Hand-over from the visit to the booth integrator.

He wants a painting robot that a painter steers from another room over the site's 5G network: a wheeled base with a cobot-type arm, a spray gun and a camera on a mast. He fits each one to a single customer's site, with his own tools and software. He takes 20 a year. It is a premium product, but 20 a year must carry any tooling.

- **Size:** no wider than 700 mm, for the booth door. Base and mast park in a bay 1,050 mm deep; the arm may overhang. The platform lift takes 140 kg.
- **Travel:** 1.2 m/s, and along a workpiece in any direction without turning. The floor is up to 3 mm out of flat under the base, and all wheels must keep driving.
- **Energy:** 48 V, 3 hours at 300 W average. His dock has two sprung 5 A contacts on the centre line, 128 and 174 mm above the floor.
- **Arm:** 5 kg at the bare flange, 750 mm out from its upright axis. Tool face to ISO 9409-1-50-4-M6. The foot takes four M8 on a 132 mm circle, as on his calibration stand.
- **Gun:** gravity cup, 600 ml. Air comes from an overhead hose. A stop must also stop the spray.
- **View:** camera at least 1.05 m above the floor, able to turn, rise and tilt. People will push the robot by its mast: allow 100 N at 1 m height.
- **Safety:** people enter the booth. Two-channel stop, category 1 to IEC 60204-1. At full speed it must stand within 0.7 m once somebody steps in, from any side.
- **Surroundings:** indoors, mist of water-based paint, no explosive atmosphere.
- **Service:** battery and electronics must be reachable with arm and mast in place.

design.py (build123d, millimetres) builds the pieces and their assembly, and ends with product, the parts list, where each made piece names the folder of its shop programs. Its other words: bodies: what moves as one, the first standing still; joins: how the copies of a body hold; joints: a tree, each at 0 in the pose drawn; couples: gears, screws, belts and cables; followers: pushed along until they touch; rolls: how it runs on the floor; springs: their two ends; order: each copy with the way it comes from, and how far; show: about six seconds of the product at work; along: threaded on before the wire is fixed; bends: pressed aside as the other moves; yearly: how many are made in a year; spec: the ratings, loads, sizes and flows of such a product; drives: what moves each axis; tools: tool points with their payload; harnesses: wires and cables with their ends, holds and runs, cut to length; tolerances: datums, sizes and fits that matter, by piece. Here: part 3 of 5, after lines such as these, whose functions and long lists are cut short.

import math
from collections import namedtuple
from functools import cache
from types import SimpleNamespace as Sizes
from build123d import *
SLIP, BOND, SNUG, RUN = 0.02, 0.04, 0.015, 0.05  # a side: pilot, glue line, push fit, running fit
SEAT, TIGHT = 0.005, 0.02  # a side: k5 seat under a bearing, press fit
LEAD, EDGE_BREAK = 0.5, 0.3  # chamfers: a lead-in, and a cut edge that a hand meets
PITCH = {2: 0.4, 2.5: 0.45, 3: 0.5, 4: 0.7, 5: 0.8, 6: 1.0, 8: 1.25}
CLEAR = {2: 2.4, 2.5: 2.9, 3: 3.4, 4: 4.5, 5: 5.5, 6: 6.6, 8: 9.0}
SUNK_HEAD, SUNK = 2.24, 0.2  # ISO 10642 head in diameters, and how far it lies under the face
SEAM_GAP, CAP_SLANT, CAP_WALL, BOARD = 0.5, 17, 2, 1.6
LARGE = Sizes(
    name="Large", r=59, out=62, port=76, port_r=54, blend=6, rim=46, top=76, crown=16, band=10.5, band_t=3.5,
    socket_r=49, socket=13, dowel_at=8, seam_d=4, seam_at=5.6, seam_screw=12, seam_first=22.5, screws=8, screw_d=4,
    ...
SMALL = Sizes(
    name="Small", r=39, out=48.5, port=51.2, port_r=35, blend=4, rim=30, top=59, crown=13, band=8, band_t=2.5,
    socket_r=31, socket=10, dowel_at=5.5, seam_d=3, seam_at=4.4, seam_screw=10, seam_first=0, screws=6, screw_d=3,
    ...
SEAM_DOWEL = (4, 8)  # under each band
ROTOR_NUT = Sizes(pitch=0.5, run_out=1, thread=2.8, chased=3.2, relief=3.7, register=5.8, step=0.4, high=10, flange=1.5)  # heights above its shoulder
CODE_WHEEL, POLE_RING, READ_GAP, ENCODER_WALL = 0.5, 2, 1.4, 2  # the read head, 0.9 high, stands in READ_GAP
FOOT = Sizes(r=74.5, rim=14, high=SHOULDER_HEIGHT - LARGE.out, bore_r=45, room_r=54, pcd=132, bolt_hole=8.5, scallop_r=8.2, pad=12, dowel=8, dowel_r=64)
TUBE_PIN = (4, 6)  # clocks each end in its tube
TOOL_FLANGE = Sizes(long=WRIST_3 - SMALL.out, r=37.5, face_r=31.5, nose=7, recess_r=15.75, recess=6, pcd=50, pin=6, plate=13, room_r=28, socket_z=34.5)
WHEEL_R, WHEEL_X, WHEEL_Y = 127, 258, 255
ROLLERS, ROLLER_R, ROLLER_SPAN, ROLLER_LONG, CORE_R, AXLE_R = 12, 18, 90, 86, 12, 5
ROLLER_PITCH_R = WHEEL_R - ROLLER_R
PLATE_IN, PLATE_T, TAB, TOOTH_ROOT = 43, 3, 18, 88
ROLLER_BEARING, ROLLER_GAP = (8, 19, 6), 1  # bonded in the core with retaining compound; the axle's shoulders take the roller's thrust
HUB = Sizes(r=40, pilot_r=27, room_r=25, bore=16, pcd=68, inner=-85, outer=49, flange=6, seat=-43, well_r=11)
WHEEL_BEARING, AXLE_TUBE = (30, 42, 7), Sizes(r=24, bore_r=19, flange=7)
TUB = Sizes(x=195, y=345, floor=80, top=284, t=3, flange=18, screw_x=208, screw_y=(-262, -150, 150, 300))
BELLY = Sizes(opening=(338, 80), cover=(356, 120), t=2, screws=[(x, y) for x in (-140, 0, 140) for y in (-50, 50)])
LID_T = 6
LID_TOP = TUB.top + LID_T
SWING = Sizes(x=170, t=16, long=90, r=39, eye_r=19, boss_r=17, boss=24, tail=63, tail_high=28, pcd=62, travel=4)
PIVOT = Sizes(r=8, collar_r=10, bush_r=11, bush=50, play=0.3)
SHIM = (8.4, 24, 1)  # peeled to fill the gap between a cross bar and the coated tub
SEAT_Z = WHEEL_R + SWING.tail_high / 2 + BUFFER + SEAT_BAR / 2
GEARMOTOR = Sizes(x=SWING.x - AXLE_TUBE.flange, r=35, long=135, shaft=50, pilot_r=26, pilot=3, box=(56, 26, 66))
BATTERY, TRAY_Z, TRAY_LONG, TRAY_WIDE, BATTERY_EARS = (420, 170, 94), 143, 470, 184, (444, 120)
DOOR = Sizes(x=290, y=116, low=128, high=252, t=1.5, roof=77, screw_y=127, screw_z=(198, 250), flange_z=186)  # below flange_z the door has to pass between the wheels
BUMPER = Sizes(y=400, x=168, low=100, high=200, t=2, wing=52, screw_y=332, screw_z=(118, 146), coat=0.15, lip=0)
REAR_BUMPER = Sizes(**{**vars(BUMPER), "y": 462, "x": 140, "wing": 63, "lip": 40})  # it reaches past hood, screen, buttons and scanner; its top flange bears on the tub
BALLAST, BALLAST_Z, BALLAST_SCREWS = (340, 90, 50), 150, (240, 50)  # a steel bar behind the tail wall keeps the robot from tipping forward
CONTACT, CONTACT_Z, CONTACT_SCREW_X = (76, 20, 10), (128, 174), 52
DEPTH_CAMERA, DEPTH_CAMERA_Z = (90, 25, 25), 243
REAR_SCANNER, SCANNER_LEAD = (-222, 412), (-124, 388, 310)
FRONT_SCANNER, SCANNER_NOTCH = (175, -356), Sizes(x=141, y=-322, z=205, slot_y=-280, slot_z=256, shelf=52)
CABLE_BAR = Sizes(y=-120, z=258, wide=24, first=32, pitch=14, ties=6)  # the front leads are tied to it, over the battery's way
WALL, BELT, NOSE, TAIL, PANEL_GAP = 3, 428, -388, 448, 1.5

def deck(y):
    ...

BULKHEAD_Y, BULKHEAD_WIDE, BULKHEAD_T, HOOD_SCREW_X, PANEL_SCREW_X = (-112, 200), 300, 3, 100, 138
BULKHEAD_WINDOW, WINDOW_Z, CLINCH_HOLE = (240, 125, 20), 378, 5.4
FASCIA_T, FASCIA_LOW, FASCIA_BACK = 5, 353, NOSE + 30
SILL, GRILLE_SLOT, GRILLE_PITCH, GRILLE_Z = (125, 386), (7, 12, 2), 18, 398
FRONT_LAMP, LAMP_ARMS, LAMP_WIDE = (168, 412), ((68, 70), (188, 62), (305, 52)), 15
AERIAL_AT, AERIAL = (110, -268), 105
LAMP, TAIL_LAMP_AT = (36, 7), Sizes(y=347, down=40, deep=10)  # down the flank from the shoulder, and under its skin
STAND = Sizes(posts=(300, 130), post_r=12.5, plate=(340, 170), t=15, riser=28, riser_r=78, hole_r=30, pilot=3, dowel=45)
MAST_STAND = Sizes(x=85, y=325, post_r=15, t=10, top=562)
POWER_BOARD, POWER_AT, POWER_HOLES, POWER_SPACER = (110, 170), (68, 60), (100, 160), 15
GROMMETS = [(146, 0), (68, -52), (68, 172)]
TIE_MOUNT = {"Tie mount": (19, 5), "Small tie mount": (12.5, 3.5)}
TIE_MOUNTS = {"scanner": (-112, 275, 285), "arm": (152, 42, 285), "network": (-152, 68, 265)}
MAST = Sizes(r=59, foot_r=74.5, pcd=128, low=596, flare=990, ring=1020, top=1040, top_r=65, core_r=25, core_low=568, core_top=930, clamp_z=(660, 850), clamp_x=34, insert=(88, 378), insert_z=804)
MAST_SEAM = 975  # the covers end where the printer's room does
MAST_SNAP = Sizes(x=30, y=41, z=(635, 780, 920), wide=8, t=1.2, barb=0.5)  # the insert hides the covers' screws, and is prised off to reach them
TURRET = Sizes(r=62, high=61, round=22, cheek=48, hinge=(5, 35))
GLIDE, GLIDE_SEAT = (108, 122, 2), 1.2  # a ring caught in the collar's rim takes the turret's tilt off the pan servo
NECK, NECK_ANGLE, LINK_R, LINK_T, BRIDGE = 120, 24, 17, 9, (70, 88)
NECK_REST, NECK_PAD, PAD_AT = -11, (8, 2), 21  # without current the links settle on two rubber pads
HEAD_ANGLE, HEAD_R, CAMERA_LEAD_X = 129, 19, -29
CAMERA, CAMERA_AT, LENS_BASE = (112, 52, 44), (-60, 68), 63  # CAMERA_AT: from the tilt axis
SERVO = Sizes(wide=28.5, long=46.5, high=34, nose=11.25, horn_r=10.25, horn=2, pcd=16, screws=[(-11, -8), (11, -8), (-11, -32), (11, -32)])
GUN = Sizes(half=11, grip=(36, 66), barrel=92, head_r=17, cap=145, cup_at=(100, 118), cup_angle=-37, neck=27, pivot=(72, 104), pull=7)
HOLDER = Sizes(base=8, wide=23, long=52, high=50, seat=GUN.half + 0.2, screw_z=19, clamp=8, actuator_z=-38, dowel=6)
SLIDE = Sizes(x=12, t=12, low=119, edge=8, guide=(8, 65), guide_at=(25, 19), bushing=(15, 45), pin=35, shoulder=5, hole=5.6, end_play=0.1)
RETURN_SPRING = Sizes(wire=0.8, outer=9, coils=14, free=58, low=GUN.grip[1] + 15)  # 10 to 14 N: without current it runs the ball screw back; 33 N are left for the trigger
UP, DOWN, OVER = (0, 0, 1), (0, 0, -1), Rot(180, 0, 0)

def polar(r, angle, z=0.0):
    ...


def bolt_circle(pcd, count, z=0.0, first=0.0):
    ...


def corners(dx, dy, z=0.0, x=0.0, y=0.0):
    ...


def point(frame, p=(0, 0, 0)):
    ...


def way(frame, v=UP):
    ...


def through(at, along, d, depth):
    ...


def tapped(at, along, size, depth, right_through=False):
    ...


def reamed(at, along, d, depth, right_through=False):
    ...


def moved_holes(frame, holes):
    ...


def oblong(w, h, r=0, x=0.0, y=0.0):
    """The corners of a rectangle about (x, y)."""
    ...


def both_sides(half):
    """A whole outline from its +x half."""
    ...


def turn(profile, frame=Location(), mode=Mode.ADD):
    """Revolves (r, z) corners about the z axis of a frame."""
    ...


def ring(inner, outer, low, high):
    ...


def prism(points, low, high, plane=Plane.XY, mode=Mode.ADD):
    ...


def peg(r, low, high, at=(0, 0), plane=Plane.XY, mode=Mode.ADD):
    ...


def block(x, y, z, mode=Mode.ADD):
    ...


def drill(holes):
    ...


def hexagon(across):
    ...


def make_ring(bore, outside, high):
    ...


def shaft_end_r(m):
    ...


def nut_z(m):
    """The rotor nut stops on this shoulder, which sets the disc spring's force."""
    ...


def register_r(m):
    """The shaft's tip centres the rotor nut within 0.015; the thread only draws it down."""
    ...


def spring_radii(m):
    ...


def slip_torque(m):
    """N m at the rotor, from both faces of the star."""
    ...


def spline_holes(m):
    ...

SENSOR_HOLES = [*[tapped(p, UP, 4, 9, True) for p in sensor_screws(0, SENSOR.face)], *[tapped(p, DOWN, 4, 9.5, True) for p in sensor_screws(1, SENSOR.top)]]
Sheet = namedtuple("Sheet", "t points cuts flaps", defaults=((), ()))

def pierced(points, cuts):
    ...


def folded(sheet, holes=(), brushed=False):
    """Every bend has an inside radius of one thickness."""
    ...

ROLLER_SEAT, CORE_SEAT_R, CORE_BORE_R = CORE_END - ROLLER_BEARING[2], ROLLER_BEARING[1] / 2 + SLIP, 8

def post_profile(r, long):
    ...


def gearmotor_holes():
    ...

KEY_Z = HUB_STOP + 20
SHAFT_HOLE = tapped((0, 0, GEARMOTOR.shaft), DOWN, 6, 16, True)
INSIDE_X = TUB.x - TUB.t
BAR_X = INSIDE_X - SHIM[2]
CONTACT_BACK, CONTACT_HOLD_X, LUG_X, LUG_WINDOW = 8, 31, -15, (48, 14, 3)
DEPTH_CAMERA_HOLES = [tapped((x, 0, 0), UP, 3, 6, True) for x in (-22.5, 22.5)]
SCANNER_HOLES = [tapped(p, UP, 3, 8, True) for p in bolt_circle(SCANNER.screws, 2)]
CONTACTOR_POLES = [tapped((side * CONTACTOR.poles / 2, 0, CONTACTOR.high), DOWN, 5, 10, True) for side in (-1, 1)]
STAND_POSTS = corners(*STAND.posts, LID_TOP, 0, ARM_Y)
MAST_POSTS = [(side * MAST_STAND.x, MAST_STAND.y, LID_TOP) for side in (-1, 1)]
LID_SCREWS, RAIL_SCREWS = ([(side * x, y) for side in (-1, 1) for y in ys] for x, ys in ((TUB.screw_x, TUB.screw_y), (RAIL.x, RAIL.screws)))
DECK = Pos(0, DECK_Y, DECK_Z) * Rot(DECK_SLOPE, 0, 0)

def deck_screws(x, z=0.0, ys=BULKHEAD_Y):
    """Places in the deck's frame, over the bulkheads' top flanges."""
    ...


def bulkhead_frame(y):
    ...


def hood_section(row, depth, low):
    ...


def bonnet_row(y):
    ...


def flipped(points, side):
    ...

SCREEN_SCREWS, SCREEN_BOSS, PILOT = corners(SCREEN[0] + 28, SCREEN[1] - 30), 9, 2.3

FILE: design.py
def make_clinch_nut():
    with BuildPart() as part:
        turn([(2, -2), (3.95, -2), (3.95, 0), (CLINCH_HOLE / 2 + 0.04, 0), (CLINCH_HOLE / 2 + 0.04, 2.2), (2, 2.2)])
    return part.part


def lamp_outline(grow=0.0):
    """The three arms of a front lamp, about their meeting point."""
    half, points = LAMP_WIDE / 2 + grow, []
    for (angle, long), (following, _) in zip(LAMP_ARMS, (*LAMP_ARMS[1:], LAMP_ARMS[0])):
        between = (following - angle) % 360 / 2
        points += [*[(*point(Rot(0, 0, angle), (long + grow, v))[:2], 3 + grow) for v in (-half, half)], (*polar(half / math.sin(math.radians(between)), angle + between)[:2], 14 - grow)]
    return points


def fascia_sheet():
    top = hood_section(bonnet_row(FASCIA_BACK - FASCIA_T), WALL + 0.6, BELT - 4)[:5]
    grille = [oblong(*GRILLE_SLOT, GRILLE_PITCH * k, GRILLE_Z) for k in range(-3, 4)]
    lamp = [(FRONT_LAMP[0] + x, FRONT_LAMP[1] + y, r) for x, y, r in lamp_outline(0.17)]
    return Sheet(FASCIA_T, both_sides([(215, FASCIA_LOW, 6), (242.5, 400), (253, BELT), *top[1:]]), [lamp, flipped(lamp, -1), *grille])


def make_fascia():
    return folded(fascia_sheet())


def make_front_lens():
    return folded(Sheet(FASCIA_T, lamp_outline()))


def make_lamp():
    with BuildPart() as part:
        prism(oblong(LAMP[0], LAMP[0], 4), 0, LAMP[1])
    return part.part


def make_aerial():
    with BuildPart() as part:
        turn([(0, -12), (4, -12), (4, 0), (9, 0), (8, 13, 3), (0, 13)])
        turn([(0, 0), (3, 0), (3, 22), (5.5, 24), (5.5, 38), (3, 40), (3, 58), (5.5, 64), (5.5, 88), (7, 90), (7, AERIAL, 3), (0, AERIAL)], Pos(0, 0, 7.5) * Rot(90, 0, 0))
    return part.part


# ---------------------------------------------------------------- mast: z is the height above the floor
MAST_LIP_R, MAST_PAD = MAST.r - WALL - 0.3, deck(TAIL) + 6


def mast_foot_profile():
    low, brim, bore = MAST_STAND.top, deck(TAIL) + 0.6, MAST.core_r + 0.1
    return [(20, low + 1), (21, low), (MAST.foot_r - 5, low), (MAST.foot_r - 5, brim), (MAST.foot_r, brim), (MAST.foot_r, brim + 7), (MAST.r + 8, brim + 13), (MAST.r + 2, brim + 21), (MAST.r, MAST.low),
            (MAST_LIP_R, MAST.low), (MAST_LIP_R, MAST.low + 5), (MAST_LIP_R - 1, MAST.low + 6), (bore + 1, MAST.low + 6), (bore, MAST.low + 5), (bore, MAST.core_low), (20, MAST.core_low)]


MAST_FOOT_HOLES = [through(p, DOWN, CLEAR[6], MAST_PAD - MAST_STAND.top) for p in bolt_circle(MAST.pcd, 4, MAST_PAD, 45)]


def make_mast_foot():
    with BuildPart() as part:
        turn(mast_foot_profile())
        for hole in MAST_FOOT_HOLES:
            peg(5.5, MAST_PAD, MAST.low, hole.at, mode=Mode.SUBTRACT)
        drill(MAST_FOOT_HOLES)
    return part.part


CROSS_BOLT_Z, CROSS_BOSS = MAST.core_top - 18, 31
CORE_HOLE = through((MAST.core_r, 0, CROSS_BOLT_Z), (-1, 0, 0), 5.2, 2 * MAST.core_r)


def make_mast_core():
    with BuildPart() as part:
        turn(ring(MAST.core_r - 2, MAST.core_r, MAST.core_low, MAST.core_top))
        drill([CORE_HOLE])
    return part.part


MAST_CLAMPS = [(side * MAST.clamp_x, z) for z in MAST.clamp_z for side in (-1, 1)]
CLAMP_GAP, CLAMP_SEAT = 0.4, 2.9


def mast_skin(depth, low=MAST.low):
    """The column's outline so deep under its surface, from below; it flares toward the top ring."""
    return [(MAST.r - depth, low), (MAST.r - depth, MAST.flare, 60), (MAST.top_r - depth, MAST.ring)]


def mast_half(side):
    """Half a shell with two saddles that are drawn onto the core."""
    turn(ring(MAST.r - WALL, MAST.r, MAST.low, MAST_SEAM - SEAM_GAP))
    for z in MAST.clamp_z:
        turn(ring(MAST.core_r, MAST.r - 2, z - 6, z + 6))
    split(bisect_by=Plane((0, side * CLAMP_GAP, 0), z_dir=(0, side, 0)))


def mast_strip(grow, outer, inner):
    with BuildPart() as part:
        turn([*mast_skin(outer), *mast_skin(inner)[::-1]])
        prism(oblong(MAST.insert[0] + 2 * grow, MAST.insert[1] + 2 * grow, 22, 0, MAST.insert_z), -2 * MAST.r, 0, Plane.XZ, Mode.INTERSECT)
    return part.part


def make_front_mast_cover():
    with BuildPart() as part:
        mast_half(-1)
        drill([through((x, 0, z), (0, -1, 0), PILOT, 14) for x, z in MAST_CLAMPS])
    return part.part


def make_rear_mast_cover():
    s = MAST_SNAP
    with BuildPart() as part:
        mast_half(1)
        for side in (-1, 1):
            for z in s.z:
                block((side * s.x, side * (s.x + WALL)), (s.y, s.y + 8), (z - s.wide / 2 - 2, z + s.wide / 2 + 2))
                block((side * (s.x - s.t - 2 * s.barb), side * s.x), (s.y, MAST.r), (z - s.wide / 2 - 0.4, z + s.wide / 2 + 0.4), Mode.SUBTRACT)
        add(mast_strip(0.4, -1, 1.2), mode=Mode.SUBTRACT)
        drill([through((x, y, z), (0, 1, 0), d, MAST.r) for x, z in MAST_CLAMPS for y, d in ((0, CLEAR[3]), (CLAMP_SEAT, 7))])
    return part.part


def make_mast_insert():
    s = MAST_SNAP
    x, root = s.x - 0.1, math.sqrt((MAST.r - 0.2) ** 2 - s.x ** 2)
    hook = [(x - s.t, root), (x - s.t, s.y - 3), (x - 0.2, s.y - 3), (s.x + s.barb, s.y - s.barb), (x, s.y + 0.1), (x, root)]
    with BuildPart() as part:
        add(mast_strip(0, -0.4, 1.1))
        for side in (-1, 1):
            for z in s.z:
                prism(flipped(hook, side), z - s.wide / 2, z + s.wide / 2)
    return part.part


SERVO_SHELF, SERVO_WALL = MAST.top - 1 - SERVO.high, 4


def make_mast_collar():
    m, bore, floor, rim, seat = MAST, MAST.core_r + 0.2, MAST.core_top + 4, GLIDE[1] / 2 + 0.3, MAST.top - GLIDE_SEAT
    with BuildPart() as part:
        block((-16, 16), (-m.r, -3), (SERVO_SHELF - SERVO_WALL, SERVO_SHELF))  # shelf for the pan servo
        for x in (-19, 16):
            prism([(-m.r, SERVO_SHELF), (-3, SERVO_SHELF), (-3, SERVO_SHELF - 6), (-m.r, SERVO_SHELF - 33)], x, x + 3, Plane.YZ)
        turn([(0, floor), *mast_skin(WALL, floor), (0, m.ring)], mode=Mode.INTERSECT)
        turn([(bore, m.core_top - 29), (bore + 1, m.core_top - 30), (bore + 4, m.core_top - 30), (bore + 4, m.core_top), (MAST_LIP_R, m.core_top), (MAST_LIP_R, MAST_SEAM), *mast_skin(0, MAST_SEAM),
              (m.top_r - 1, m.ring), (m.top_r - 1, m.ring + 1.5), (m.top_r, m.ring + 1.5), (m.top_r, m.top, 2), (rim, m.top), (rim, seat), (GLIDE[0] / 2, seat), (GLIDE[0] / 2, m.top - 4),
              (m.top_r - 4, m.top - 12), (m.top_r - 4, m.ring), (MAST_LIP_R - WALL, MAST_SEAM + 4), (MAST_LIP_R - WALL, floor), (m.core_r - 3, floor), (m.core_r - 3, m.core_top), (bore, m.core_top)])
        add(mast_strip(0.4, -1, 1.2), mode=Mode.SUBTRACT)
        for side in (-1, 1):
            peg(7, *sorted((side * (bore + 1), side * CROSS_BOSS)), (0, CROSS_BOLT_Z), Plane.YZ)
        drill([through((CROSS_BOSS, 0, CROSS_BOLT_Z), (-1, 0, 0), CLEAR[5], 2 * CROSS_BOSS)])
        prism(oblong(14, 22, 2, 0, -20), SERVO_SHELF - SERVO_WALL, SERVO_SHELF, mode=Mode.SUBTRACT)
        drill([through((*p, z), DOWN, d, deep) for p in SERVO.screws for z, d, deep in ((SERVO_SHELF, CLEAR[2.5], SERVO_WALL), (floor, 7, 4))])
    return part.part


def make_neck_pad():
    with BuildPart() as part:
        peg(NECK_PAD[0] / 2, -NECK_PAD[1], 0)
    return part.part


def make_glide_ring():
    return make_ring(*GLIDE)


SERVO_HOLES = [tapped((*p, -SERVO.high), UP, 2.5, 5, True) for p in SERVO.screws]
HORN_HOLES = [tapped(p, DOWN, 2, 5, True) for p in bolt_circle(SERVO.pcd, 4, SERVO.horn, 45)]


def servo_outline(grow=0.0):
    return oblong(SERVO.wide + 2 * grow, SERVO.long + 2 * grow, 2, 0, SERVO.nose - SERVO.long / 2)


def make_servo():
    with BuildPart() as part:
        prism(servo_outline(), -SERVO.high, 0)
        peg(SERVO.horn_r + RUN, -4, 0, mode=Mode.SUBTRACT)
        drill(SERVO_HOLES)
    return part.part


def make_servo_horn():
    with BuildPart() as part:
        peg(SERVO.horn_r, -4, SERVO.horn)
        drill(HORN_HOLES)
    return part.part


def servo_bay(plane):
    """Pocket, plug window, screw holes and driver holes for a servo in one cheek, and the idler pin's hole in the other."""
    back, far = -SERVO.high - SERVO_WALL, -2 * TURRET.cheek
    prism(servo_outline(0.3), -SERVO.high, 1, plane, Mode.SUBTRACT)
    prism(oblong(14, 22, 2, 0, -20), back - 1, -SERVO.high, plane, Mode.SUBTRACT)
    drill(moved_holes(plane.location, [*[through((*p, z), DOWN, d, deep) for p in SERVO.screws for z, d, deep in ((-SERVO.high, CLEAR[2.5], SERVO_WALL), (back, 5.2, back - far + 15))], through((0, 0, far), UP, 6 + 4 * BOND, 10)]))


LIFT_SERVO = Plane((TURRET.cheek, *TURRET.hinge), x_dir=(0, 0, -1), z_dir=(1, 0, 0))
TILT_SERVO = Plane(Pos(TURRET.cheek, 0, 0) * Rot(HEAD_ANGLE - 180, 0, 0) * Rot(0, 90, 0))
HORN_WALL, BAY_X = 4, TURRET.cheek - SERVO.high - SERVO_WALL


def pad_frame(side):
    """On a ledge of the turret, square to the link's lower edge at rest."""
    return Pos(side * (TURRET.cheek + 5), *TURRET.hinge) * Rot(NECK_ANGLE + NECK_REST, 0, 0) * Pos(0, PAD_AT, 4 - LINK_R - NECK_PAD[1])


def make_turret():
    t = TURRET
    with BuildPart() as part:
        turn([(0, 0), (t.r, 0), (t.r, t.high, t.round), (0, t.high)])
        for side in (-1, 1):
            block((side * t.cheek, side * 70), (-70, 70), (12, 70), Mode.SUBTRACT)
            prism(oblong(NECK_PAD[0] + 3, NECK_PAD[0] + 1, 0, -side), -16, 0, Plane(pad_frame(side)))
        peg(t.r, 0, t.high, mode=Mode.INTERSECT)
        prism([(-36, HORN_WALL, 3), (46, HORN_WALL), (46, 24), (70, 24), (70, t.high - 8), (-36, t.high - 8, 8)], 12 - t.cheek, BAY_X, Plane.YZ, Mode.SUBTRACT)
        peg(10, 0, HORN_WALL, (-1, 31), mode=Mode.SUBTRACT)  # cable way
        prism([(-20, -12, 4), (BAY_X - 0.5, -12, 4), (BAY_X - 0.5, 70), (-20, 70)], t.high - 20, t.high, mode=Mode.SUBTRACT)  # the leads swing in this slot
        servo_bay(LIFT_SERVO)
        drill([through((*h.at[:2], z), UP, d, deep) for h in HORN_HOLES for z, d, deep in ((0, CLEAR[2], HORN_WALL), (HORN_WALL, 4.6, t.high))])
    return part.part


BRIDGE_SCREWS, BRIDGE_SEAT = [(BRIDGE[0] + 4.5, 0), (BRIDGE[1] - 4.5, 0)], 2.5
LINK_SPAN, BRIDGE_TIES = 2 * TURRET.cheek + SERVO.horn + 1, (-2, -10)


def neck_link(part):
    """The link lies along x; z = 0 is its inner face."""
    with BuildSketch() as sketch:
        with Locations((0, 0), (NECK, 0)):
            Circle(LINK_R)
        with Locations((NECK / 2, 0)):
            Rectangle(NECK, 2 * LINK_R - 8)
    extrude(sketch.sketch, LINK_T, dir=UP)
    chamfer(part.edges().group_by(Axis.Z)[-1], 1.5)
    for x in (0, NECK):
        peg(LINK_R - 5, HORN_WALL + 2, LINK_T, (x, 0), mode=Mode.SUBTRACT)


def make_drive_link():
    with BuildPart() as part:
        neck_link(part)
        prism(oblong(BRIDGE[1] - BRIDGE[0], 10, 3, sum(BRIDGE) / 2), -LINK_SPAN, 0)
        for z in sorted({at + side * 4 - TURRET.cheek - SERVO.horn for at in BRIDGE_TIES for side in (-1, 1)}):  # slots for cable ties
            block((sum(BRIDGE) / 2 - 2.5, sum(BRIDGE) / 2 + 2.5), (-6, 6), (z - 1.5, z + 1.5), Mode.SUBTRACT)
        drill([through((x + h.at[0], h.at[1], 0), UP, CLEAR[2], LINK_T) for x in (0, NECK) for h in HORN_HOLES])
        drill([through((*p, -LINK_SPAN), UP, PILOT, 10) for p in BRIDGE_SCREWS])
    return part.part


def make_idler_link():
    with BuildPart() as part:
        neck_link(part)
        drill([*[through((x, 0, 0), UP, 6.3, LINK_T) for x in (0, NECK)], *[through((*p, z), UP, d, LINK_T) for p in BRIDGE_SCREWS for z, d in ((0, CLEAR[3]), (BRIDGE_SEAT, 6.2))]])
    return part.part


def make_link_cap():
    """Set in with silicone, and prised out to reach the horn's screws."""
    r, low, top = LINK_R - 5.2, HORN_WALL + 2, LINK_T + 1
    with BuildPart() as part:
        turn([(0, top - 1.5), (r - 1.5, top - 1.5), (r - 1.5, low), (r - 0.3, low), (r, low + 0.6), (r, top, 0.8), (0, top)])
    return part.part


CAMERA_BACK, CAMERA_HOLES = CAMERA_AT[0] + CAMERA[2] / 2, [tapped((x, 0, 0), UP, 3, 7, True) for x in (-12, 12)]


def make_camera_arm():
    """The tilt axis is x."""
    along, z = Plane(Rot(HEAD_ANGLE, 0, 0) * Plane.YZ.location), CAMERA_AT[1]
    with BuildPart() as part:
        prism([(-HEAD_R, -HEAD_R, HEAD_R - 1), (40, -HEAD_R, 5), (40, HEAD_R, 5), (-HEAD_R, HEAD_R, HEAD_R - 1)], -TURRET.cheek, TURRET.cheek, along)
        prism([(CAMERA_BACK, 22), (CAMERA_BACK + 20, 34), (CAMERA_BACK + 7, z - 12), (CAMERA_BACK + 7, z + 10, 4), (CAMERA_BACK, z + 10)], -22, 22, Plane.YZ)
        prism([(-8, -15, 3), (36, -15, 3), (36, HEAD_R + 1), (-HEAD_R - 1, HEAD_R + 1), (-HEAD_R - 1, 5), (-8, 2, 3)], 12 - TURRET.cheek, BAY_X, along, Mode.SUBTRACT)
        prism(oblong(10, 16, 0, 38, -5), CAMERA_LEAD_X - 7, CAMERA_LEAD_X + 5, along, Mode.SUBTRACT)  # cable way
        servo_bay(TILT_SERVO)
        drill([through((h.at[0], CAMERA_BACK, z), (0, 1, 0), CLEAR[3], 8) for h in CAMERA_HOLES])
    return part.part


def make_stereo_camera():
    wide, high, deep = CAMERA
    with BuildPart() as part:
        prism(oblong(wide, high, high / 2 - 2), 0, deep)
        fillet(part.edges().group_by(Axis.Z)[0], 6)
        for x in (-LENS_BASE / 2, LENS_BASE / 2):
            turn([(0, deep - 1), (21, deep - 1), (21, deep + 14), (17, deep + 14), (13, deep + 8), (0, deep + 10)], Pos(x, 0, 0))
        drill(CAMERA_HOLES)
    return part.part


# ---------------------------------------------------------------- spray tool
def holder_holes():
    t, h = TOOL_FLANGE, HOLDER
    return [*[through(p, DOWN, CLEAR[6], h.base) for p in bolt_circle(t.pcd, 4, h.base, 45)], reamed((-t.pcd / 2, 0, h.base), DOWN, t.pin, h.base, True), reamed((0, 0, GUN.grip[0]), DOWN, t.pin, 14 - h.dowel),
            *[tapped((0, side * h.screw_z, h.high), DOWN, 5, 12) for side in (-1, 1)]]


def holder_profile(top):
    t, r = TOOL_FLANGE, TOOL_FLANGE.recess_r - RUN
    return [(0, -4), (r - LEAD, -4), (r, LEAD - 4), (r, 0), (t.face_r, 0), (t.face_r, top), (0, top)]


def make_gun_holder():
    """z is the tool's axis; it mates with ISO 9409-1-50-4-M6."""
    h = HOLDER
    with BuildPart() as part:
        turn(holder_profile(h.base))
        prism(oblong(h.wide, h.long, 3), h.base, h.high)
        block((-h.wide, h.wide), (-h.seat, h.seat), (GUN.grip[0], h.high), Mode.SUBTRACT)
        drill(holder_holes())
    return part.part

def clamp_sheet():
    h, x, y, (u, v) = HOLDER, SLIDE.x + 12, 13 - HOLDER.actuator_z, SLIDE.guide_at
    return Sheet(h.clamp, [(-h.wide / 2, -h.long / 2, 3), (h.wide / 2, -h.long / 2, 3), (u + 10, v - 9, 10), (u + 10, v + 9, 10), (x, y, 10), (-h.wide / 2, y, 18)], [(SLIDE.x, -h.actuator_z, 12.4)])


CLAMP_HOLES = [through((0, side * HOLDER.screw_z, HOLDER.clamp), DOWN, CLEAR[5], HOLDER.clamp) for side in (-1, 1)]
GUIDE_HOLE = reamed((*SLIDE.guide_at, HOLDER.clamp), DOWN, SLIDE.guide[0] - 2 * SNUG, HOLDER.clamp, True)  # undersize reamer: an h6 shaft is pressed in


def make_gun_clamp():
    return folded(clamp_sheet(), [*CLAMP_HOLES, GUIDE_HOLE])


def along_gun(x, y=0.0, z=0.0):
    return Pos(x, y, z) * Rot(-90, 0, 0)


CUP_FRAME = Pos(*GUN.cup_at) * Rot(0, 0, GUN.cup_angle) * Rot(0, 90, 0) * Pos(0, 0, GUN.neck)
INLET_FRAME = Pos(-24, sum(GUN.grip) / 2, 0) * Rot(0, -90, 0)


def make_spray_gun():
    g, (back, front) = GUN, GUN.grip
    with BuildPart() as part:
        prism([(-24, back, 4), (48, back, 10), (56, 26, 3), (70, 44, 8), (104, 48, 6), (114, 78, 20), (108, 116), (64, 116, 4), (62, 82, 10), (44, front, 12), (-24, front, 4)], -g.half, g.half)
        chamfer(part.edges().group_by(Axis.Z)[0] + part.edges().group_by(Axis.Z)[-1], 2)
        turn([(0, 46), (13, 46), (13, 108), (g.head_r, 118), (g.head_r, g.cap), (0, g.cap)], along_gun(g.barrel))
        turn([(0, -g.neck), (10.5, -g.neck), (10.5, 0), (0, 0)], CUP_FRAME)
        turn(ring(0, 8, -10, 0), CUP_FRAME, Mode.SUBTRACT)  # M16 x 1.5
        block((55, g.pivot[0] + 6), (g.pivot[1] - 9, 120), (-6.05, 6.05), Mode.SUBTRACT)
        peg(2, -7, 7, g.pivot)
        drill([through((0, back, 0), (0, 1, 0), TOOL_FLANGE.pin + 2 * SNUG, HOLDER.dowel + 1)])  # takes the holder's dowel
    return part.part


def make_air_cap():
    with BuildPart() as part:
        turn([(0, 0), (19, 0), (19, 12), (14, 16), (3, 17), (1, 19), (0, 19)])
        for side in (-1, 1):
            prism([(side * 7, 15), (side * 15, 14), (side * 14, 26), (side * 11, 26)], -4, 4, Plane.XZ)
    return part.part


def make_needle_knob():
    with BuildPart() as part:
        turn([(0, 0), (5, 0), (5, 8), (9, 8), (9, 22, 2), (0, 22)])
    return part.part


def make_air_inlet():
    """G1/4 quick plug for the booth's air hose, which hangs from overhead and ends in a swivelling breakaway socket.
    The passages and valves beyond it are inside the bought gun"""
    with BuildPart() as part:
        prism(hexagon(17), 0, 8)
        turn([(0, 8), (6, 8), (6, 14), (4.5, 16), (6, 18), (5, 26), (0, 26)])
        peg(3, 0, 26, mode=Mode.SUBTRACT)
    return part.part


TRIGGER_FACE = 122


def make_trigger():
    x, y = GUN.pivot
    with BuildPart() as part:
        extrude(pierced([(x + 4.5, y - 6, 3), (x + 4.5, y + 4, 3), (30, TRIGGER_FACE, 30), (-6, TRIGGER_FACE, 1), (-6, TRIGGER_FACE - 4, 1), (29, TRIGGER_FACE - 5, 25)], [(x, y, 4.1)]), 6, both=True)
    return part.part


def make_paint_cup():
    with BuildPart() as part:
        turn([(5, -9), (8, -9), (8, 0), (12, 0), (12, 8), (42, 48, 25), (49, 140), (53, 140), (53, 154, 4), (38, 155), (36, 159), (10, 160), (8, 164), (1, 164), (1, 156), (47.5, 151), (40.5, 49, 24), (5, 6)])
    return part.part


def make_trigger_actuator():
    """Its shoulder is z = 0, its M12 x 1 nose above."""
    with BuildPart() as part:
        turn([(0, -50), (11, -50), (11, 0), (6, 0), (6, 15), (3 + RUN, 15), (3 + RUN, -20 - GUN.pull), (0, -20 - GUN.pull)])
    return part.part


PLUNGER_HOLE = tapped((0, 0, SLIDE.low - SLIDE.end_play - GUN.grip[1]), DOWN, 4, 10, True)


def make_trigger_plunger():
    with BuildPart() as part:
        peg(3, -20, PLUNGER_HOLE.at[2])
        drill([PLUNGER_HOLE])
    return part.part


TRIGGER_PIN_Z = TRIGGER_FACE + 3


def slide_sheet():
    s, (u, v), end = SLIDE, SLIDE.guide_at, 7 - HOLDER.actuator_z
    return Sheet(s.t, [(s.x - 6, s.edge, 2), (u + 11, s.edge, 9), (u + 11, v + 6, 9), (s.x + 5, end, 5), (s.x - 6, end, 5)])


SLIDE_HOLES = [reamed((*SLIDE.guide_at, SLIDE.t), DOWN, SLIDE.bushing[0], SLIDE.t, True), reamed((SLIDE.x, SLIDE.edge, TRIGGER_PIN_Z - SLIDE.low), (0, 1, 0), 6, SLIDE.pin - 2 * SLIDE.edge),
               through((SLIDE.x, -HOLDER.actuator_z, SLIDE.t), DOWN, SLIDE.hole, SLIDE.t)]


def make_ball_bushing():
    return make_ring(SLIDE.guide[0] + 2 * RUN, SLIDE.bushing[0] - 2 * SNUG, SLIDE.bushing[1])


def make_shoulder_screw():
    r, top = SLIDE.shoulder / 2, SLIDE.t + SLIDE.end_play
    with BuildPart() as part:
        turn([(0, -8), (1.5, -8), (2, -7.5), (2, 0), (r, 0), (r, top), (r + 2, top), (r + 2, top + 4), (0, top + 4)])
        prism(hexagon(2.5), top + 1.5, top + 4, mode=Mode.SUBTRACT)
    return part.part


def make_trigger_slide():
    return folded(slide_sheet(), SLIDE_HOLES)


def make_return_spring():
    s = RETURN_SPRING
    return make_ring(s.outer - 2 * s.wire, s.outer, SLIDE.low - s.low)


def make_tool_socket():
    """M8, four pins: 48 V and CAN."""
    with BuildPart() as part:
        turn([(0, -11), (4 - BOND, -11), (4 - BOND, 0), (5.5, 0), (5.5, 2), (4, 2), (4, 5), (0, 5)])
    return part.part


def make_pin(d, long):
    with BuildPart() as part:
        turn(post_profile(d / 2, long))
    return part.part


# ---------------------------------------------------------------- the list of pieces
PIECES, PLACES, BODIES, JOINS, JOINTS, COUPLES, DRIVES, BENDS, SPRINGS = {}, {}, {"base": []}, [], [], [], [], [], []
TOLERANCES = {}
ALU, STEEL, BRIGHT, GREY, SILVER, BLACK = "aluminium 6061-T6", "mild steel S235", "aluminium", "#8b8a88 paint", "#bdbbbd paint", "#1d1f22 paint"


def made(material, finish, *names):
    for name in names:
        PIECES[name] = {"folder": name.lower().replace(" ", "_"), "material": material, "finish": finish}


def bought(name, sold_as, finish, grams, material="steel", threads=(), **more):
    PIECES[name] = {"bought": sold_as, "finish": finish, "material": material, "grams": grams, **({"threads": list(threads)} if threads else {}), **more}


def threads_of(holes):
    return [{"male": False, "d": h.d, "pitch": PITCH[h.d], "from": list(h.at), "to": list(Vector(h.at) + Vector(h.along) * h.depth)} for h in holes if h.thread]


def thread(male, d, pitch, start, end, frame=Location()):
    return {"male": male, "d": d, "pitch": pitch, "from": point(frame, (0, 0, start)), "to": point(frame, (0, 0, end))}


def ball_bearing(name, sold_as, grams):
    for which in ("inner", "outer"):
        bought(f"{name} {which} ring", sold_as, "steel", grams / 2)


def sided(*names):
    return [f"{side} {name}" for name in names for side in ("Left", "Right")]


made(STEEL, BLACK, "Chassis tub", "End wall", "Tail wall", "Ballast", "Scanner shelf", "Cable bar", "Battery tray", "Battery door", "Bumper", "Rear bumper", "Belly cover")
made(STEEL, "#cfcab8 paint", *sided("hand wheel plate"))
made(ALU, "#55575a paint", "Wheel hub")
made("rubber NBR", "black rubber", "Roller tyre")
made("acetal (POM)", "black plastic", "Glide ring")
made(ALU, BRIGHT, "Roller core")
made("steel C45", "#55575a paint", "Wheel axle")
made("stainless steel 303", "stainless steel", "Roller axle")
made("alloy steel 42CrMo4", "blackened steel", "Pivot shaft")
made("phosphor bronze", "bronze", "Pivot bush")
TOLERANCES["Pivot bush"] = {"features": [{"at": [PIVOT.bush_r + TIGHT, 0, 0], "size": "js6"}]}
made("brass C360", "nickel", "Charging contact")
made(ALU, BLACK, "Chassis lid", "Arm riser")
made(ALU, BRIGHT, "Swing arm", "Spring seat", "Arm post", "Mast post", "Arm plate", "Mast plate", "Mast core", "Arm foot", "Upper arm tube", "Forearm tube",
     "Upper tube end", "Elbow tube end", "Wrist tube end", "Sensor housing", "Tool flange", "Gun holder", "Gun clamp", "Trigger slide", "Axle tube", "Skirt rail")
made("aluminium 5052-H32", BRIGHT, "Front bulkhead", "Rear bulkhead")
made(ALU, SILVER, "Mast foot")
made(ALU, GREY, "Elbow bend")
made("aluminium 7075-T6", GREY, "Wrist neck flange")
made("rubber EPDM", "black rubber", "Large band", "Small band", "Elbow band")
made("ABS", SILVER, "Hood")
made("ABS", "#35373b plastic", "Deck panel")
made("acrylic", "#0b0c12 plastic", "Fascia")
made("acrylic", "#2a28e0 plastic", "Front lens")
made("resin", "#e5173f plastic", *sided("tail lens"))
made("PA12", "#4b4e52 paint", *sided("front skirt", "middle skirt", "rear skirt"))
made("PA12", "#77797c paint", "Chin", "Rear console")
made("PA12", SILVER, "Front mast cover", "Rear mast cover", "Mast collar", "Turret", "Drive link", "Idler link", "Camera arm")
made("PA12", BLACK, *sided("vent"), "Contact block")
made("PA12", "#35373b paint", "Mast insert", "Link cap")
made("PA12", "#e9ebea paint", *sided("flank rib"))
made("spring steel", "steel", "Return spring")
made("FR4", "green", "Power board")

for module, size, motor, grams in ((LARGE, 25, "85 x 24, 48 V, 1.4 N m", (620, 330, 170, 470, 190, 1.6)), (SMALL, 14, "50 x 16, 48 V, 0.3 N m", (190, 125, 45, 115, 38, 0.6))):
    n, gear, motor = module.name, f"hollow strain wave reducer size {size}, 100:1, with sealed crossed roller bearing", f"frameless brushless motor {motor}"
    made(ALU, GREY, f"{n} housing")
    made(ALU, BRIGHT, f"{n} end shield")
    made("aluminium 7075-T6", BRIGHT, f"{n} output flange")
    made("steel C45", "blackened steel", f"{n} rotor shaft", f"{n} rotor nut")
    PIECES[f"{n} rotor shaft"]["threads"] = [thread(True, 2 * shaft_end_r(module), ROTOR_NUT.pitch, nut_z(module) + ROTOR_NUT.run_out, nut_z(module) + ROTOR_NUT.thread)]
    PIECES[f"{n} rotor nut"]["threads"] = [thread(False, 2 * shaft_end_r(module), ROTOR_NUT.pitch, ROTOR_NUT.run_out, ROTOR_NUT.chased)]
    register, seat = [register_r(module), 0, ROTOR_NUT.register - 1], [module.tube_bearing[2] / 2, 0, ROTOR_NUT.high - 2]
    TOLERANCES[f"{n} rotor nut"] = {"general": "ISO 2768-fH", "datums": [[module.star_root - 1, 0, 0], register], "features": [{"at": register, "size": "H6"}, {"at": seat, "size": "H7", "position": 0.02}]}
    TOLERANCES[f"{n} rotor shaft"] = {"general": "ISO 2768-fH", "features": [{"at": [register[0] - SEAT, 0, nut_z(module) + register[2]], "size": "js6"}]}
    made("stainless steel 304", "stainless steel", f"{n} encoder tube")
    made("spring steel", "blackened steel", f"{n} brake star")
    made("phosphor bronze", "bronze", f"{n} friction washer")
    made("PA12", "#a9cde3 paint", f"{n} cap")
    made("foam", "black rubber", f"{n} cap gasket")
    made("FR4", "green", f"{n} joint board")
    bought(f"{n} flexspline", gear, "steel", grams[0])
    bought(f"{n} circular spline", gear, "steel", grams[1], threads=threads_of(spline_holes(module)))
    bought(f"{n} wave generator", gear, "steel", grams[2])
    bought(f"{n} stator", motor, "copper", grams[3])
    bought(f"{n} rotor", motor, "steel", grams[4])
    bought(f"{n} motor encoder ring", f"reflective optical encoder code wheel {2 * module.code_r + 4:g} mm, 75 lines an inch", "chrome", size // 7, "stainless steel 304")
    bought(f"{n} output encoder ring", f"absolute magnetic encoder ring {2 * module.pole_ring_r:g} mm, nonius tracks of 32 and 31 pole pairs, on a steel hub", "blackened steel", 10)
    for where, sizes in module.seals.items():
        bought(f"{n} {where} seal", "rotary shaft lip seal {} x {} x {}".format(*sizes), "black rubber", round(sizes[0] / 12), "rubber NBR")
    for where, sizes in module.o_rings.items():
        PIECES[f"{n} {where} O-ring"] = {"bought": "ORING {}x{}".format(*sizes)}
    bought(f"{n} circlip", f"circlip DIN 471 {2 * shaft_end_r(module):g} x {module.circlip[1]}", "blackened steel", grams[5], "spring steel", flexible=True)
    bought(f"{n} disc spring", "disc spring {:g} x {:g} x {}, free height {}, {} N".format(*[2 * r for r in spring_radii(module)], *module.spring[:2], module.spring_force),
           "blackened steel", size // 8, "spring steel", flexible=True)
    ball_bearing(f"{n} tube bearing", "ball bearing {}-ZZ, {} x {} x {}".format(*module.tube_bearing), size // 6)
    pin_brake = f"spring-applied pin brake solenoid 12 V 2 W, holds {slip_torque(module):.1f} N m at the star"
    bought(f"{n} brake solenoid", pin_brake, "zinc steel", size)
    bought(f"{n} brake pin", pin_brake, "steel", 1)
    bought(f"{n} wave washer", f"wave spring washer for bearing {module.bearing}, free height 2", "blackened steel", 1, "spring steel", flexible=True)
    bought(f"{n} cable bush", f"nylon cable bush with rounded mouth, for a {2 * (module.tube_r - ENCODER_WALL):g} mm hole", "white plastic", size / 50, "PA6")
    PIECES[f"{n} bearing inner ring"] = PIECES[f"{n} bearing outer ring"] = {"bought": f"BEARING {module.bearing}"}

WHEEL_UNIT = "brushless servo gearmotor 48 V 250 W with planetary gearbox 20:1, encoder, 1 N m brake and CANopen driver"
SERVO_UNIT, GUN_UNIT = "bus servo 12 V 4.1 N m with absolute encoder, XM430 size", "gravity-feed spray gun, 1.3 mm nozzle, with 6 mm locating hole"
ACTUATOR_UNIT = "linear servo actuator 48 V 6 W with directly driven ball screw and CAN, 50 N, runs back under 5 N"
bought("Wheel gearmotor", WHEEL_UNIT, "black paint", 2700, threads=threads_of(gearmotor_holes()))
bought("Gearmotor shaft", WHEEL_UNIT, "steel", 150, threads=threads_of([SHAFT_HOLE]))
bought("Key", "parallel key DIN 6885 A 5x5x28", "steel", 5)
bought("Hub washer", "shaft end washer 6.4 x 21 x 3", "zinc steel", 7)
bought("Hub cap", "plastic plug for a 22 mm hole", "#bdbbbd plastic", 2, "LDPE")
bought("Shim", "laminated peel shim washer {} x {} x {}".format(*SHIM), "stainless steel", 3, "stainless steel 304")
ball_bearing("Wheel bearing", "sealed ball bearing 6806-2RS, {} x {} x {}".format(*WHEEL_BEARING), 24)
ball_bearing("Roller bearing", "sealed ball bearing 698-2RS, {} x {} x {}, with extended inner ring".format(*ROLLER_BEARING), 8)
bought("Rubber spring", "rubber buffer 20 x 30 with M6 stud, 70 Shore A", "black rubber", 16, "rubber NR", [thread(True, 6, 1, 0, -12)])
bought("Battery", "LiFePO4 battery pack 48 V 20 Ah with BMS protection, thermistor, 35 A fuse and remote on switch", "#24406b paint", 9000, "aluminium")
bought("Depth camera", "USB depth camera 5 V 2 W with IMU, 90 x 25 x 25", "#77797c paint", 75, "aluminium", threads_of(DEPTH_CAMERA_HOLES))
bought("Laser scanner", "safety laser scanner 12 V 4 W, 270 degrees, switched protective fields to 4 m, two OSSD outputs and USB", "black plastic", 250, "aluminium", threads_of(SCANNER_HOLES))
bought("Arm controller", "DC arm controller 48 V 30 W with CAN, Ethernet and brake chopper", "#55575a paint", 1900, "aluminium")
bought("Computer", "fanless computer 12 V 35 W with CAN", "black paint", 900, "aluminium")
bought("Router", "5G router and Ethernet switch 12 V 8 W", "#55575a paint", 400, "aluminium")
bought("Converter", "DC-DC converter 48 V to 12 V 120 W", BRIGHT, 300, "aluminium")
bought("Fan", "fan 60 x 15, 12 V 1.5 W", "black plastic", 40, "PBT-GF30")
bought("Fan filter", "fan filter guard 60 x 60", "black plastic", 5, "ABS")
bought("Filter mat", "G4 filter mat for a 60 x 60 guard", "#35373b plastic", 1, "felt")
bought("Filter cover", "snap-on retainer for a 60 x 60 filter guard", "black plastic", 5, "ABS")
bought("Safety relay", "configurable safety relay 12 V 2 W with three two-channel inputs, two field outputs, CAN, feedback loop, two instant and three 0.6 s off-delayed contacts of 4 A",
       "#e0b90c plastic", 300, "PA6")
bought("Contactor", "sealed DC contactor 100 A 100 V, coil 12 V 5 W, with mirror contact", "black plastic", 190, "PA6", threads_of(CONTACTOR_POLES))
bought("Grommet", "rubber grommet 25 for a 30 mm hole", "black rubber", 4, "rubber EPDM")
for kind, (wide, _) in TIE_MOUNT.items():
    bought(kind, f"self-adhesive cable tie mount {wide} x {wide}", "black plastic", 1, "PA6")
bought("Weld nut M5", "hexagon weld nut DIN 929 M5", "steel", 2, threads=[thread(False, 5, 0.8, -0.7, 4)])
bought("Weld nut M6", "hexagon weld nut DIN 929 M6", "steel", 3, threads=[thread(False, 6, 1, -0.7, 5)])
bought("Clinch nut M4", "self-clinching nut M4, knurled, for a 5.4 hole", "zinc steel", 1, threads=[thread(False, 4, 0.7, -2, 2.2)])
bought("Edge trim", "rubber edge trim for 3 mm sheet, 700 long", "black rubber", 20, "rubber EPDM")
bought("Screen", "7 inch USB-C touch screen 5 V 4 W", "#9aa09c plastic", 380, "ABS")
bought("Stop button", "emergency stop button 22 mm, two NC contacts", "#c8201e plastic", 45, "PA6", [thread(True, 22, 1, 0, -14)])
bought("Start button", "latching power switch 22 mm", "stainless steel", 40, "stainless steel 304", [thread(True, 22, 1, 0, -14)])
bought("Button nut", "panel nut M22x1", "zinc steel", 6, threads=[thread(False, 22, 1, 0, 3)])
bought("Aerial", "5G aerial with M8 stud and SMA socket", "black plastic", 20, "ABS", [thread(True, 8, 0.75, 0, -12)])
bought("Aerial nut", "panel nut M8x0.75", "brass", 2, "brass", [thread(False, 8, 0.75, 0, 3)])
bought("Blue lamp", "blue LED lamp module 12 V 1 W", "white plastic", 10, "ABS")
bought("Red lamp", "red LED lamp module 12 V 1 W", "white plastic", 10, "ABS")
bought("Head servo", SERVO_UNIT, "black plastic", 78, "aluminium", threads_of(SERVO_HOLES))
bought("Servo horn", SERVO_UNIT, BRIGHT, 4, "aluminium", threads_of(HORN_HOLES))
bought("Stereo camera", "USB stereo camera 5 V 2 W, 63 mm base", "black plastic", 170, "aluminium", threads_of(CAMERA_HOLES))
bought("Spray gun", GUN_UNIT, "#e08a0c paint", 400, "aluminium", [thread(False, 16, 1.5, 0, -10, CUP_FRAME)])
for part_name, grams in (("Air cap", 45), ("Needle knob", 12), ("Air inlet", 22), ("Trigger", 20)):
    bought(part_name, GUN_UNIT, "chrome", grams, "aluminium")
bought("Paint cup", "gravity cup 600 ml with vented lid, M16x1.5", "#ece8e4 plastic", 115, "PP", [thread(True, 16, 1.5, 0, -9)])
bought("Trigger actuator", ACTUATOR_UNIT, "zinc steel", 120, threads=[thread(True, 12, 1, 0, 15)])
bought("Trigger plunger", ACTUATOR_UNIT, "steel", 18, threads=threads_of([PLUNGER_HOLE]))
bought("Actuator nut", "panel nut M12x1", "zinc steel", 4, threads=[thread(False, 12, 1, 0, 4)])
bought("Guide pin", "linear shaft {} h6 x {}, hardened, ground and hard chromed".format(*SLIDE.guide), "chrome", 26)
bought("Ball bushing", "long linear ball bushing LM8LUU, {} x {} x {}, sealed at both ends".format(SLIDE.guide[0], *SLIDE.bushing), "steel", 31)
bought("Shoulder screw", f"shoulder screw {SLIDE.shoulder} x {SLIDE.t}, M4, with thread lock", "blackened steel", 4, threads=[thread(True, 4, PITCH[4], 0, -8)])
bought("Force sensor", "sealed six-axis force and torque sensor 54 x 15, 200 N, 30 N m, 48 V 1 W, CAN in and out", "stainless steel", 90, "stainless steel 304", threads_of(SENSOR_HOLES))
bought("Tool socket", "M8 panel socket, 4 pins, with leads", "nickel", 6, "brass")
for length in {LARGE.board_z - LARGE.plate_top, LARGE.upper_post, SMALL.board_z - SMALL.plate_top, SMALL.upper_post, POWER_SPACER}:
    bought(f"Spacer M3x{length}", f"hexagon spacer M3 x {length}, male-female", "brass", 3, "brass", [thread(True, 3, 0.5, 0, -6), thread(False, 3, 0.5, length, length - 7)])
PIECES.update({"Nut M4": {"bought": "ISO4032 M4"}, "Lug washer": {"bought": "DIN137 M4"}, "Lock nut M4": {"bought": "ISO10511 M4"}, "Lock nut M5": {"bought": "ISO7040 M5"}, "Lock nut M6": {"bought": "ISO7040 M6"},
               "Dowel 6x14": {"bought": "ISO2338 6x14"}, "Idler pin": {"bought": "ISO2338 6x18"}, "Trigger pin": {"bought": f"ISO2338 6x{SLIDE.pin}"},
               "Tube pin": {"bought": "ISO2338 {}x{}".format(*TUBE_PIN)}, "Seam dowel": {"bought": "ISO2338 {}x{}".format(*SEAM_DOWEL)}, "Foot dowel": {"bought": f"ISO2338 {FOOT.dowel}x{STAND.dowel}"},
               "Neck pad": {"bought": "FOOT {}x{}".format(*NECK_PAD)}})

# ---------------------------------------------------------------- places, joints and order of assembly
SCREW_NAMES = {"ISO4762": "Cap screw", "ISO7380": "Button screw", "ISO10642": "Countersunk screw"}
CAP, BUTTON, SUNKEN = SCREW_NAMES


def copy(name, place, body="base"):
    PLACES.setdefault(name, []).append(place)
    BODIES.setdefault(body, []).append(f"{name}-{len(PLACES[name])}")
    return BODIES[body][-1]


def put(copies, frame=Location(), travel=40, side=UP):
    """A step of the order: the copies come from that side of the frame."""
    return {"put": [copies] if isinstance(copies, str) else list(copies), "from": way(frame, side), "travel": travel}


def start(*copies):
    return {"put": list(copies)}


def group(name, steps, frame=Location(), travel=60, side=UP):
    return [{"group": name, "steps": steps}, put("@" + name, frame, travel, side)]


def facing(at, z_dir):
    return Plane(tuple(at), z_dir=tuple(z_dir)).location


def screws(standard, d, length, frame, places, body="base", side=UP, lock="thread lock"):
    """One step: screws whose heads bear at these places of the frame and look to that side."""
    name = "Tapping screw" if standard == "TAPPING" else f"{SCREW_NAMES[standard]} M{d}x{length}" + f", {lock}" * bool(lock)
    PIECES[name] = {"bought": f"{standard} {'M' * (standard != 'TAPPING')}{d}x{length}", **({"finish": "blackened steel"} if standard == BUTTON and d != 6 else {})}
    return put([copy(name, frame * facing(p, side), body) for p in places], frame, length + 25, side)


def tapping_screws(frame, places, body="base", side=UP):
    return screws("TAPPING", 2.9, 9.5, frame, places, body, side)


def hinge(name, on, moves, frame, **more):
    JOINTS.append({"name": name, "type": "hinge", "on": on, "moves": moves, "at": point(frame), "axis": way(frame), **more})


def join(a, b, how):
    JOINS.append([a, b, how])
    return a


def tie_mount(name, frame, host, body="base", kind="Tie mount"):
    """One step: a mount for a bundle that runs along the frame's x."""
    MOUNTS[name] = (join(copy(kind, frame, body), host, "glue"), frame * Pos(0, 0, TIE_MOUNT[kind][1]))
    return put(MOUNTS[name][0], frame, 20)


def bearing(name, frame, shaft, inner_body, outer_body):
    """Both rings of a ball bearing that is pressed on its shaft."""
    return [join(copy(f"{name} inner ring", frame, inner_body), shaft, "press"), copy(f"{name} outer ring", frame, outer_body)]


def build_wheel(name, frame, hand):
    plate, axle = f"{'Right' if hand > 0 else 'Left'} hand wheel plate", copy("Wheel axle", frame, name)
    steps = [start(axle), put(bearing("Wheel bearing", frame * Pos(0, 0, -WHEEL_BEARING[2] / 2), axle, name, name.replace("wheel", "swing")), frame, 100, DOWN),
             put(copy("Wheel hub", frame, name), frame, 130, DOWN)]
    for face, long in ((frame * Pos(0, 0, PLATE_IN), 20), (frame * OVER * Pos(0, 0, PLATE_IN), 12)):
        steps += [put(copy(plate, face, name), face, 80), screws(BUTTON, 6, long, face, bolt_circle(HUB.pcd, 4, PLATE_T), name)]
    TYRES[name] = []
    for k in range(ROLLERS):
        at, body = frame * Rot(0, 0, 360 * k / ROLLERS) * Pos(ROLLER_PITCH_R, 0, 0) * Rot(-45 * hand, 0, 0), f"{name} roller {k + 1}"
        roller_core, tyre = copy("Roller core", at, body), copy("Roller tyre", at, body)
        TYRES[name].append(join(tyre, roller_core, "overmould"))
        hinge(body, name, body, at)
        first, second = (put([copy("Roller bearing inner ring", seat, name), join(copy("Roller bearing outer ring", seat, body), roller_core, "glue")], seat, 20)
                         for seat in (at * OVER * Pos(0, 0, ROLLER_SEAT), at * Pos(0, 0, ROLLER_SEAT)))
        steps += [*group(body, [start(roller_core), put(tyre, at, 95), first, put(copy("Roller axle", at, name), at, 95), second], at, 45, (1, 0, 0)),
                  *[screws(BUTTON, 5, 10, at, [(0, 0, end * (ROLLER_SPAN / 2 + PLATE_T))], name, (0, 0, end)) for end in (1, -1)]]
    return [*group(name, steps, frame, 150), put(copy("Hub washer", frame * Pos(0, 0, HUB.seat), name), frame, 100), {**screws(CAP, 6, 20, frame, [(0, 0, HUB.seat + 3)], name), "travel": 120},
            put(join(copy("Hub cap", frame * Pos(0, 0, HUB.outer), name), axle, "press"), frame)]


def build_axle(end):
    """Steps for the swing arms and drives at one end, and those for its two wheels."""
    which, across = "front" if end < 0 else "rear", Rot(0, 90, 0)
    pivot_y, seat_y = end * (WHEEL_Y - SWING.long), end * (WHEEL_Y + SWING.tail)
    seat, arms, drives, wheels = copy("Spring seat", Pos(0, seat_y, SEAT_Z) * across), [start(copy("Pivot shaft", Pos(0, pivot_y, WHEEL_R) * across))], [], []
    for side in (1, -1):
        corner = f"{which} {'left' if side > 0 else 'right'}"
        body, wheel, out, axle = f"{corner} swing", f"{corner} wheel", (side, 0, 0), (side * SWING.x, end * WHEEL_Y, WHEEL_R)
        frame = Plane(axle, x_dir=(0, end, 0), z_dir=out).location
        motor_at, shaft_at = (Plane((side * GEARMOTOR.x, *axle[1:]), x_dir=x, z_dir=out).location for x in ((0, side, 0), DOWN))
        arm = copy("Swing arm", frame, body)
        steps = [start(arm), put(join(copy("Pivot bush", frame * Pos(-SWING.long, 0, 0), body), arm, "press"), frame, 60)]
        hinge(body, "base", body, facing((side * SWING.x, pivot_y, WHEEL_R), (end, 0, 0)), range=[0, SWING.travel])
        # The upper rubber carries the robot and sags 2 mm, the lower one stops the rebound; both are drawn at their free length
        for up, against in ((1, seat), (-1, "Chassis tub-1")):
            at = facing((side * (SWING.x + SWING.t / 2), seat_y, WHEEL_R + up * SWING.tail_high / 2), (0, 0, up))
            steps.append(put(copy("Rubber spring", at, body), at))
            BENDS.append([steps[-1]["put"][0], against])
        arms += group(body, steps, frame, 60)
        unit = [copy("Wheel gearmotor", motor_at, body), copy("Gearmotor shaft", shaft_at, wheel)]
        drives += [{"put": [copy("Axle tube", motor_at, body)], "path": [[-side * 100, 0, 0], [0, 0, -120]]},
                   {"group": f"{corner} drive", "steps": [start(*unit), put(copy("Key", shaft_at * Pos(0, 0, KEY_Z), wheel), shaft_at, 40, (1, 0, 0))]},
                   {"put": [f"@{corner} drive"], "path": [[-side * (GEARMOTOR.shaft + 4), 0, 0], [0, 0, -120]]}, screws(SUNKEN, 5, 30, frame, bolt_circle(SWING.pcd, 4, SWING.t - SUNK, 45), body)]
        hinge(wheel, body, wheel, facing((side * WHEEL_X, *axle[1:]), (1, 0, 0)))
        DRIVES.append({"joint": wheel, "by": unit, "rated": 14, "peak": 40, "speed": 600, "brake": True})
        wheels += build_wheel(wheel, shaft_at * Pos(0, 0, WHEEL_X - GEARMOTOR.x), -side * end)
    bolts = lambda y, z: [put([copy("Shim", facing((side * BAR_X, y, z), (side, 0, 0))) for side in (1, -1)], travel=180),
                          *[screws(BUTTON, 8, 16, Location(), [(side * TUB.x, y, z)], side=(side, 0, 0)) for side in (1, -1)]]
    return [*group(f"{which} swing arms", arms, travel=220), *bolts(pivot_y, WHEEL_R), *drives, put(seat, travel=130), *bolts(seat_y, SEAT_Z)], wheels


def upright(x, y, z_dir):
    """A frame whose y is the height above the floor."""
    return Plane((x, y, 0), x_dir=Vector(UP).cross(Vector(z_dir)), z_dir=z_dir).location


def weld_nuts(size, host, places, side):
    corner = UP if side[0] else (1, 0, 0)
    return put([join(copy(f"Weld nut M{size}", Plane(p, x_dir=corner, z_dir=side).location), host, "weld") for p in places], travel=30, side=side)


def build_chassis():
    tub = copy("Chassis tub", Pos(0, 0, TUB.floor))
    walls = [join(copy(name, upright(0, end * (TUB.y - 4), (0, -end, 0))), tub, "weld") for name, end in (("End wall", -1), ("Tail wall", 1))]  # MIG fillets
    shelf = Pos(*FRONT_SCANNER, SCANNER_NOTCH.z)
    steps, wheels = [start(tub), put(join(copy("Battery tray", Pos(0, 0, TRAY_Z)), tub, "weld"), travel=450, side=(1, 0, 0))], []
    belly = [(x, y + v, TUB.floor) for y in (-WHEEL_Y, WHEEL_Y) for x, v in BELLY.screws]
    steps += [weld_nuts(5, tub, [(x, y, z + TUB.t) for x, y, z in belly], UP), weld_nuts(5, "Battery tray-1", corners(*BATTERY_EARS, TRAY_Z), DOWN),
              *[weld_nuts(size, tub, [(side * INSIDE_X, end * on.screw_y, z) for end in (-1, 1) for z in on.screw_z], (-side, 0, 0)) for side in (1, -1) for size, on in ((5, DOOR), (6, BUMPER))],
              put(walls, travel=210), put([join(copy("Scanner shelf", shelf), walls[0], "weld"), join(copy("Cable bar", Pos(0, CABLE_BAR.y, CABLE_BAR.z)), tub, "weld")], travel=90)]
    steps += [tie_mount("end wall", Plane((CABLE_BAR.first, 4 + TUB.t - TUB.y, 192), x_dir=DOWN, z_dir=(0, 1, 0)).location, walls[0]),
              *[tie_mount(f"side wall {k}", Plane((INSIDE_X, -WHEEL_Y, z), x_dir=(0, 1, 0), z_dir=(-1, 0, 0)).location, tub) for k, z in enumerate((226, 248))]]
    eye = upright(0, 4 - TUB.y, (0, -1, 0)) * Pos(0, DEPTH_CAMERA_Z, 0)
    steps += [put(copy("Depth camera", eye), eye), screws(CAP, 3, 6, eye, [(h.at[0], 0, -TUB.t) for h in DEPTH_CAMERA_HOLES], side=DOWN)]
    tail = upright(0, TUB.y - 4, (0, 1, 0)) * Pos(0, BALLAST_Z, 0)
    steps += [put(copy("Ballast", tail), tail, 80), screws(BUTTON, 8, 16, tail, corners(*BALLAST_SCREWS, -TUB.t), side=DOWN)]
    for end, name, b in ((-1, "Bumper", BUMPER), (1, "Rear bumper", REAR_BUMPER)):
        face = upright(0, end * b.y, (0, -end, 0))
        bumper, (axle, pair) = copy(name, face), build_axle(end)
        steps += axle
        if end < 0:
            steps += [put(copy("Laser scanner", shelf * Pos(0, 0, TUB.t)), travel=90), screws(BUTTON, 3, 8, shelf, [h.at for h in SCANNER_HOLES], side=DOWN)]
            eyes = [(side * CONTACT_SCREW_X, (BUMPER.low + BUMPER.high) / 2, 0) for side in (-1, 1)]
            steps += group("charging bumper", [start(bumper), put(copy("Contact block", face), face, 90), screws(BUTTON, 4, 16, face, eyes, side=DOWN),
                                               put([copy("Nut M4", face * Pos(x, y, CONTACT_BACK + 3)) for x, y, _ in eyes], face),
                                               put([copy("Charging contact", face * Pos(0, z, CONTACT_BACK)) for z in CONTACT_Z], face, side=DOWN),
                                               screws(BUTTON, 4, 8, face, [(side * CONTACT_HOLD_X, z, CONTACT_BACK + 3) for z in CONTACT_Z for side in (-1, 1)]),
                                               put([copy("Lug washer", face * Pos(LUG_X, z, CONTACT_BACK)) for z in CONTACT_Z], face),
                                               screws(BUTTON, 4, 6, face, [(LUG_X, z, CONTACT_BACK + 0.5) for z in CONTACT_Z], lock="")], face, 80, DOWN)
        else:
            steps.append(put(bumper, face, 80, DOWN))
        steps += [screws(BUTTON, 6, 10, Location(), [(side * (TUB.x + BUMPER.coat + BUMPER.t), end * BUMPER.screw_y, z) for z in BUMPER.screw_z], side=(side, 0, 0)) for side in (1, -1)]
        wheels += pair
    pack = Pos(0, 0, TRAY_Z + TUB.t)
    steps += [put(copy("Battery", pack), travel=480, side=(1, 0, 0)), screws(BUTTON, 5, 10, pack, corners(*BATTERY_EARS, 2))]
    lid = copy("Chassis lid", Pos(0, 0, TUB.top))
    scanner = Pos(*REAR_SCANNER, LID_TOP)
    # Grommets and edge trims are squeezed in, and their lips spring over the sheet
    steps += group("lid", [start(lid), put([join(copy("Grommet", Pos(*p, TUB.top)), lid, "snap") for p in GROMMETS]), put(copy("Laser scanner", scanner)),
                           *[tie_mount(name, Pos(x, y, LID_TOP) * Rot(0, 0, heading), lid) for name, (x, y, heading) in TIE_MOUNTS.items()],
                           screws(CAP, 3, 12, scanner, [(*h.at[:2], -LID_T) for h in SCANNER_HOLES], side=DOWN),
                           put([*[copy("Arm post", Pos(*p)) for p in STAND_POSTS], *[copy("Mast post", Pos(*p)) for p in MAST_POSTS]]),
                           screws(CAP, 8, 20, Pos(0, 0, -LID_T), [*STAND_POSTS, *MAST_POSTS], side=DOWN)])
    steps += [screws(SUNKEN, 6, 16, Pos(0, 0, LID_TOP - SUNK), LID_SCREWS, lock=""),
              *[{"put": [copy("Lock nut M6", Pos(side * TUB.screw_x, y, TUB.top - TUB.t) * OVER) for y in TUB.screw_y], "path": [[0, 0, -12], [side * 60, 0, 0]]} for side in (-1, 1)]]
    closing = [put([copy("Belly cover", Pos(0, y, TUB.floor - BELLY.t)) for y in (-WHEEL_Y, WHEEL_Y)], side=DOWN), screws(BUTTON, 5, 10, Pos(0, 0, -BELLY.t), belly, side=DOWN)]
    for side in (1, -1):
        closing += [put(copy("Battery door", upright(side * DOOR.x, 0, (-side, 0, 0))), travel=100, side=(side, 0, 0)),
                    screws(BUTTON, 5, 10, Location(), [(side * (TUB.x + DOOR.t), end * DOOR.screw_y, z) for end in (-1, 1) for z in DOOR.screw_z], side=(side, 0, 0))]
    return steps, [*closing, *wheels]


def build_bulkhead(name, y):
    frame = bulkhead_frame(y)
    wall = copy(name, frame)
    nuts = [join(copy("Clinch nut M4", DECK * Pos(*p)), wall, "press") for x in (HOOD_SCREW_X, PANEL_SCREW_X) for p in deck_screws(x, -WALL - BULKHEAD_T, [y])]
    return [start(wall), put(nuts, DECK, 20, DOWN), put(join(copy("Edge trim", frame), wall, "snap"), frame, side=DOWN)]
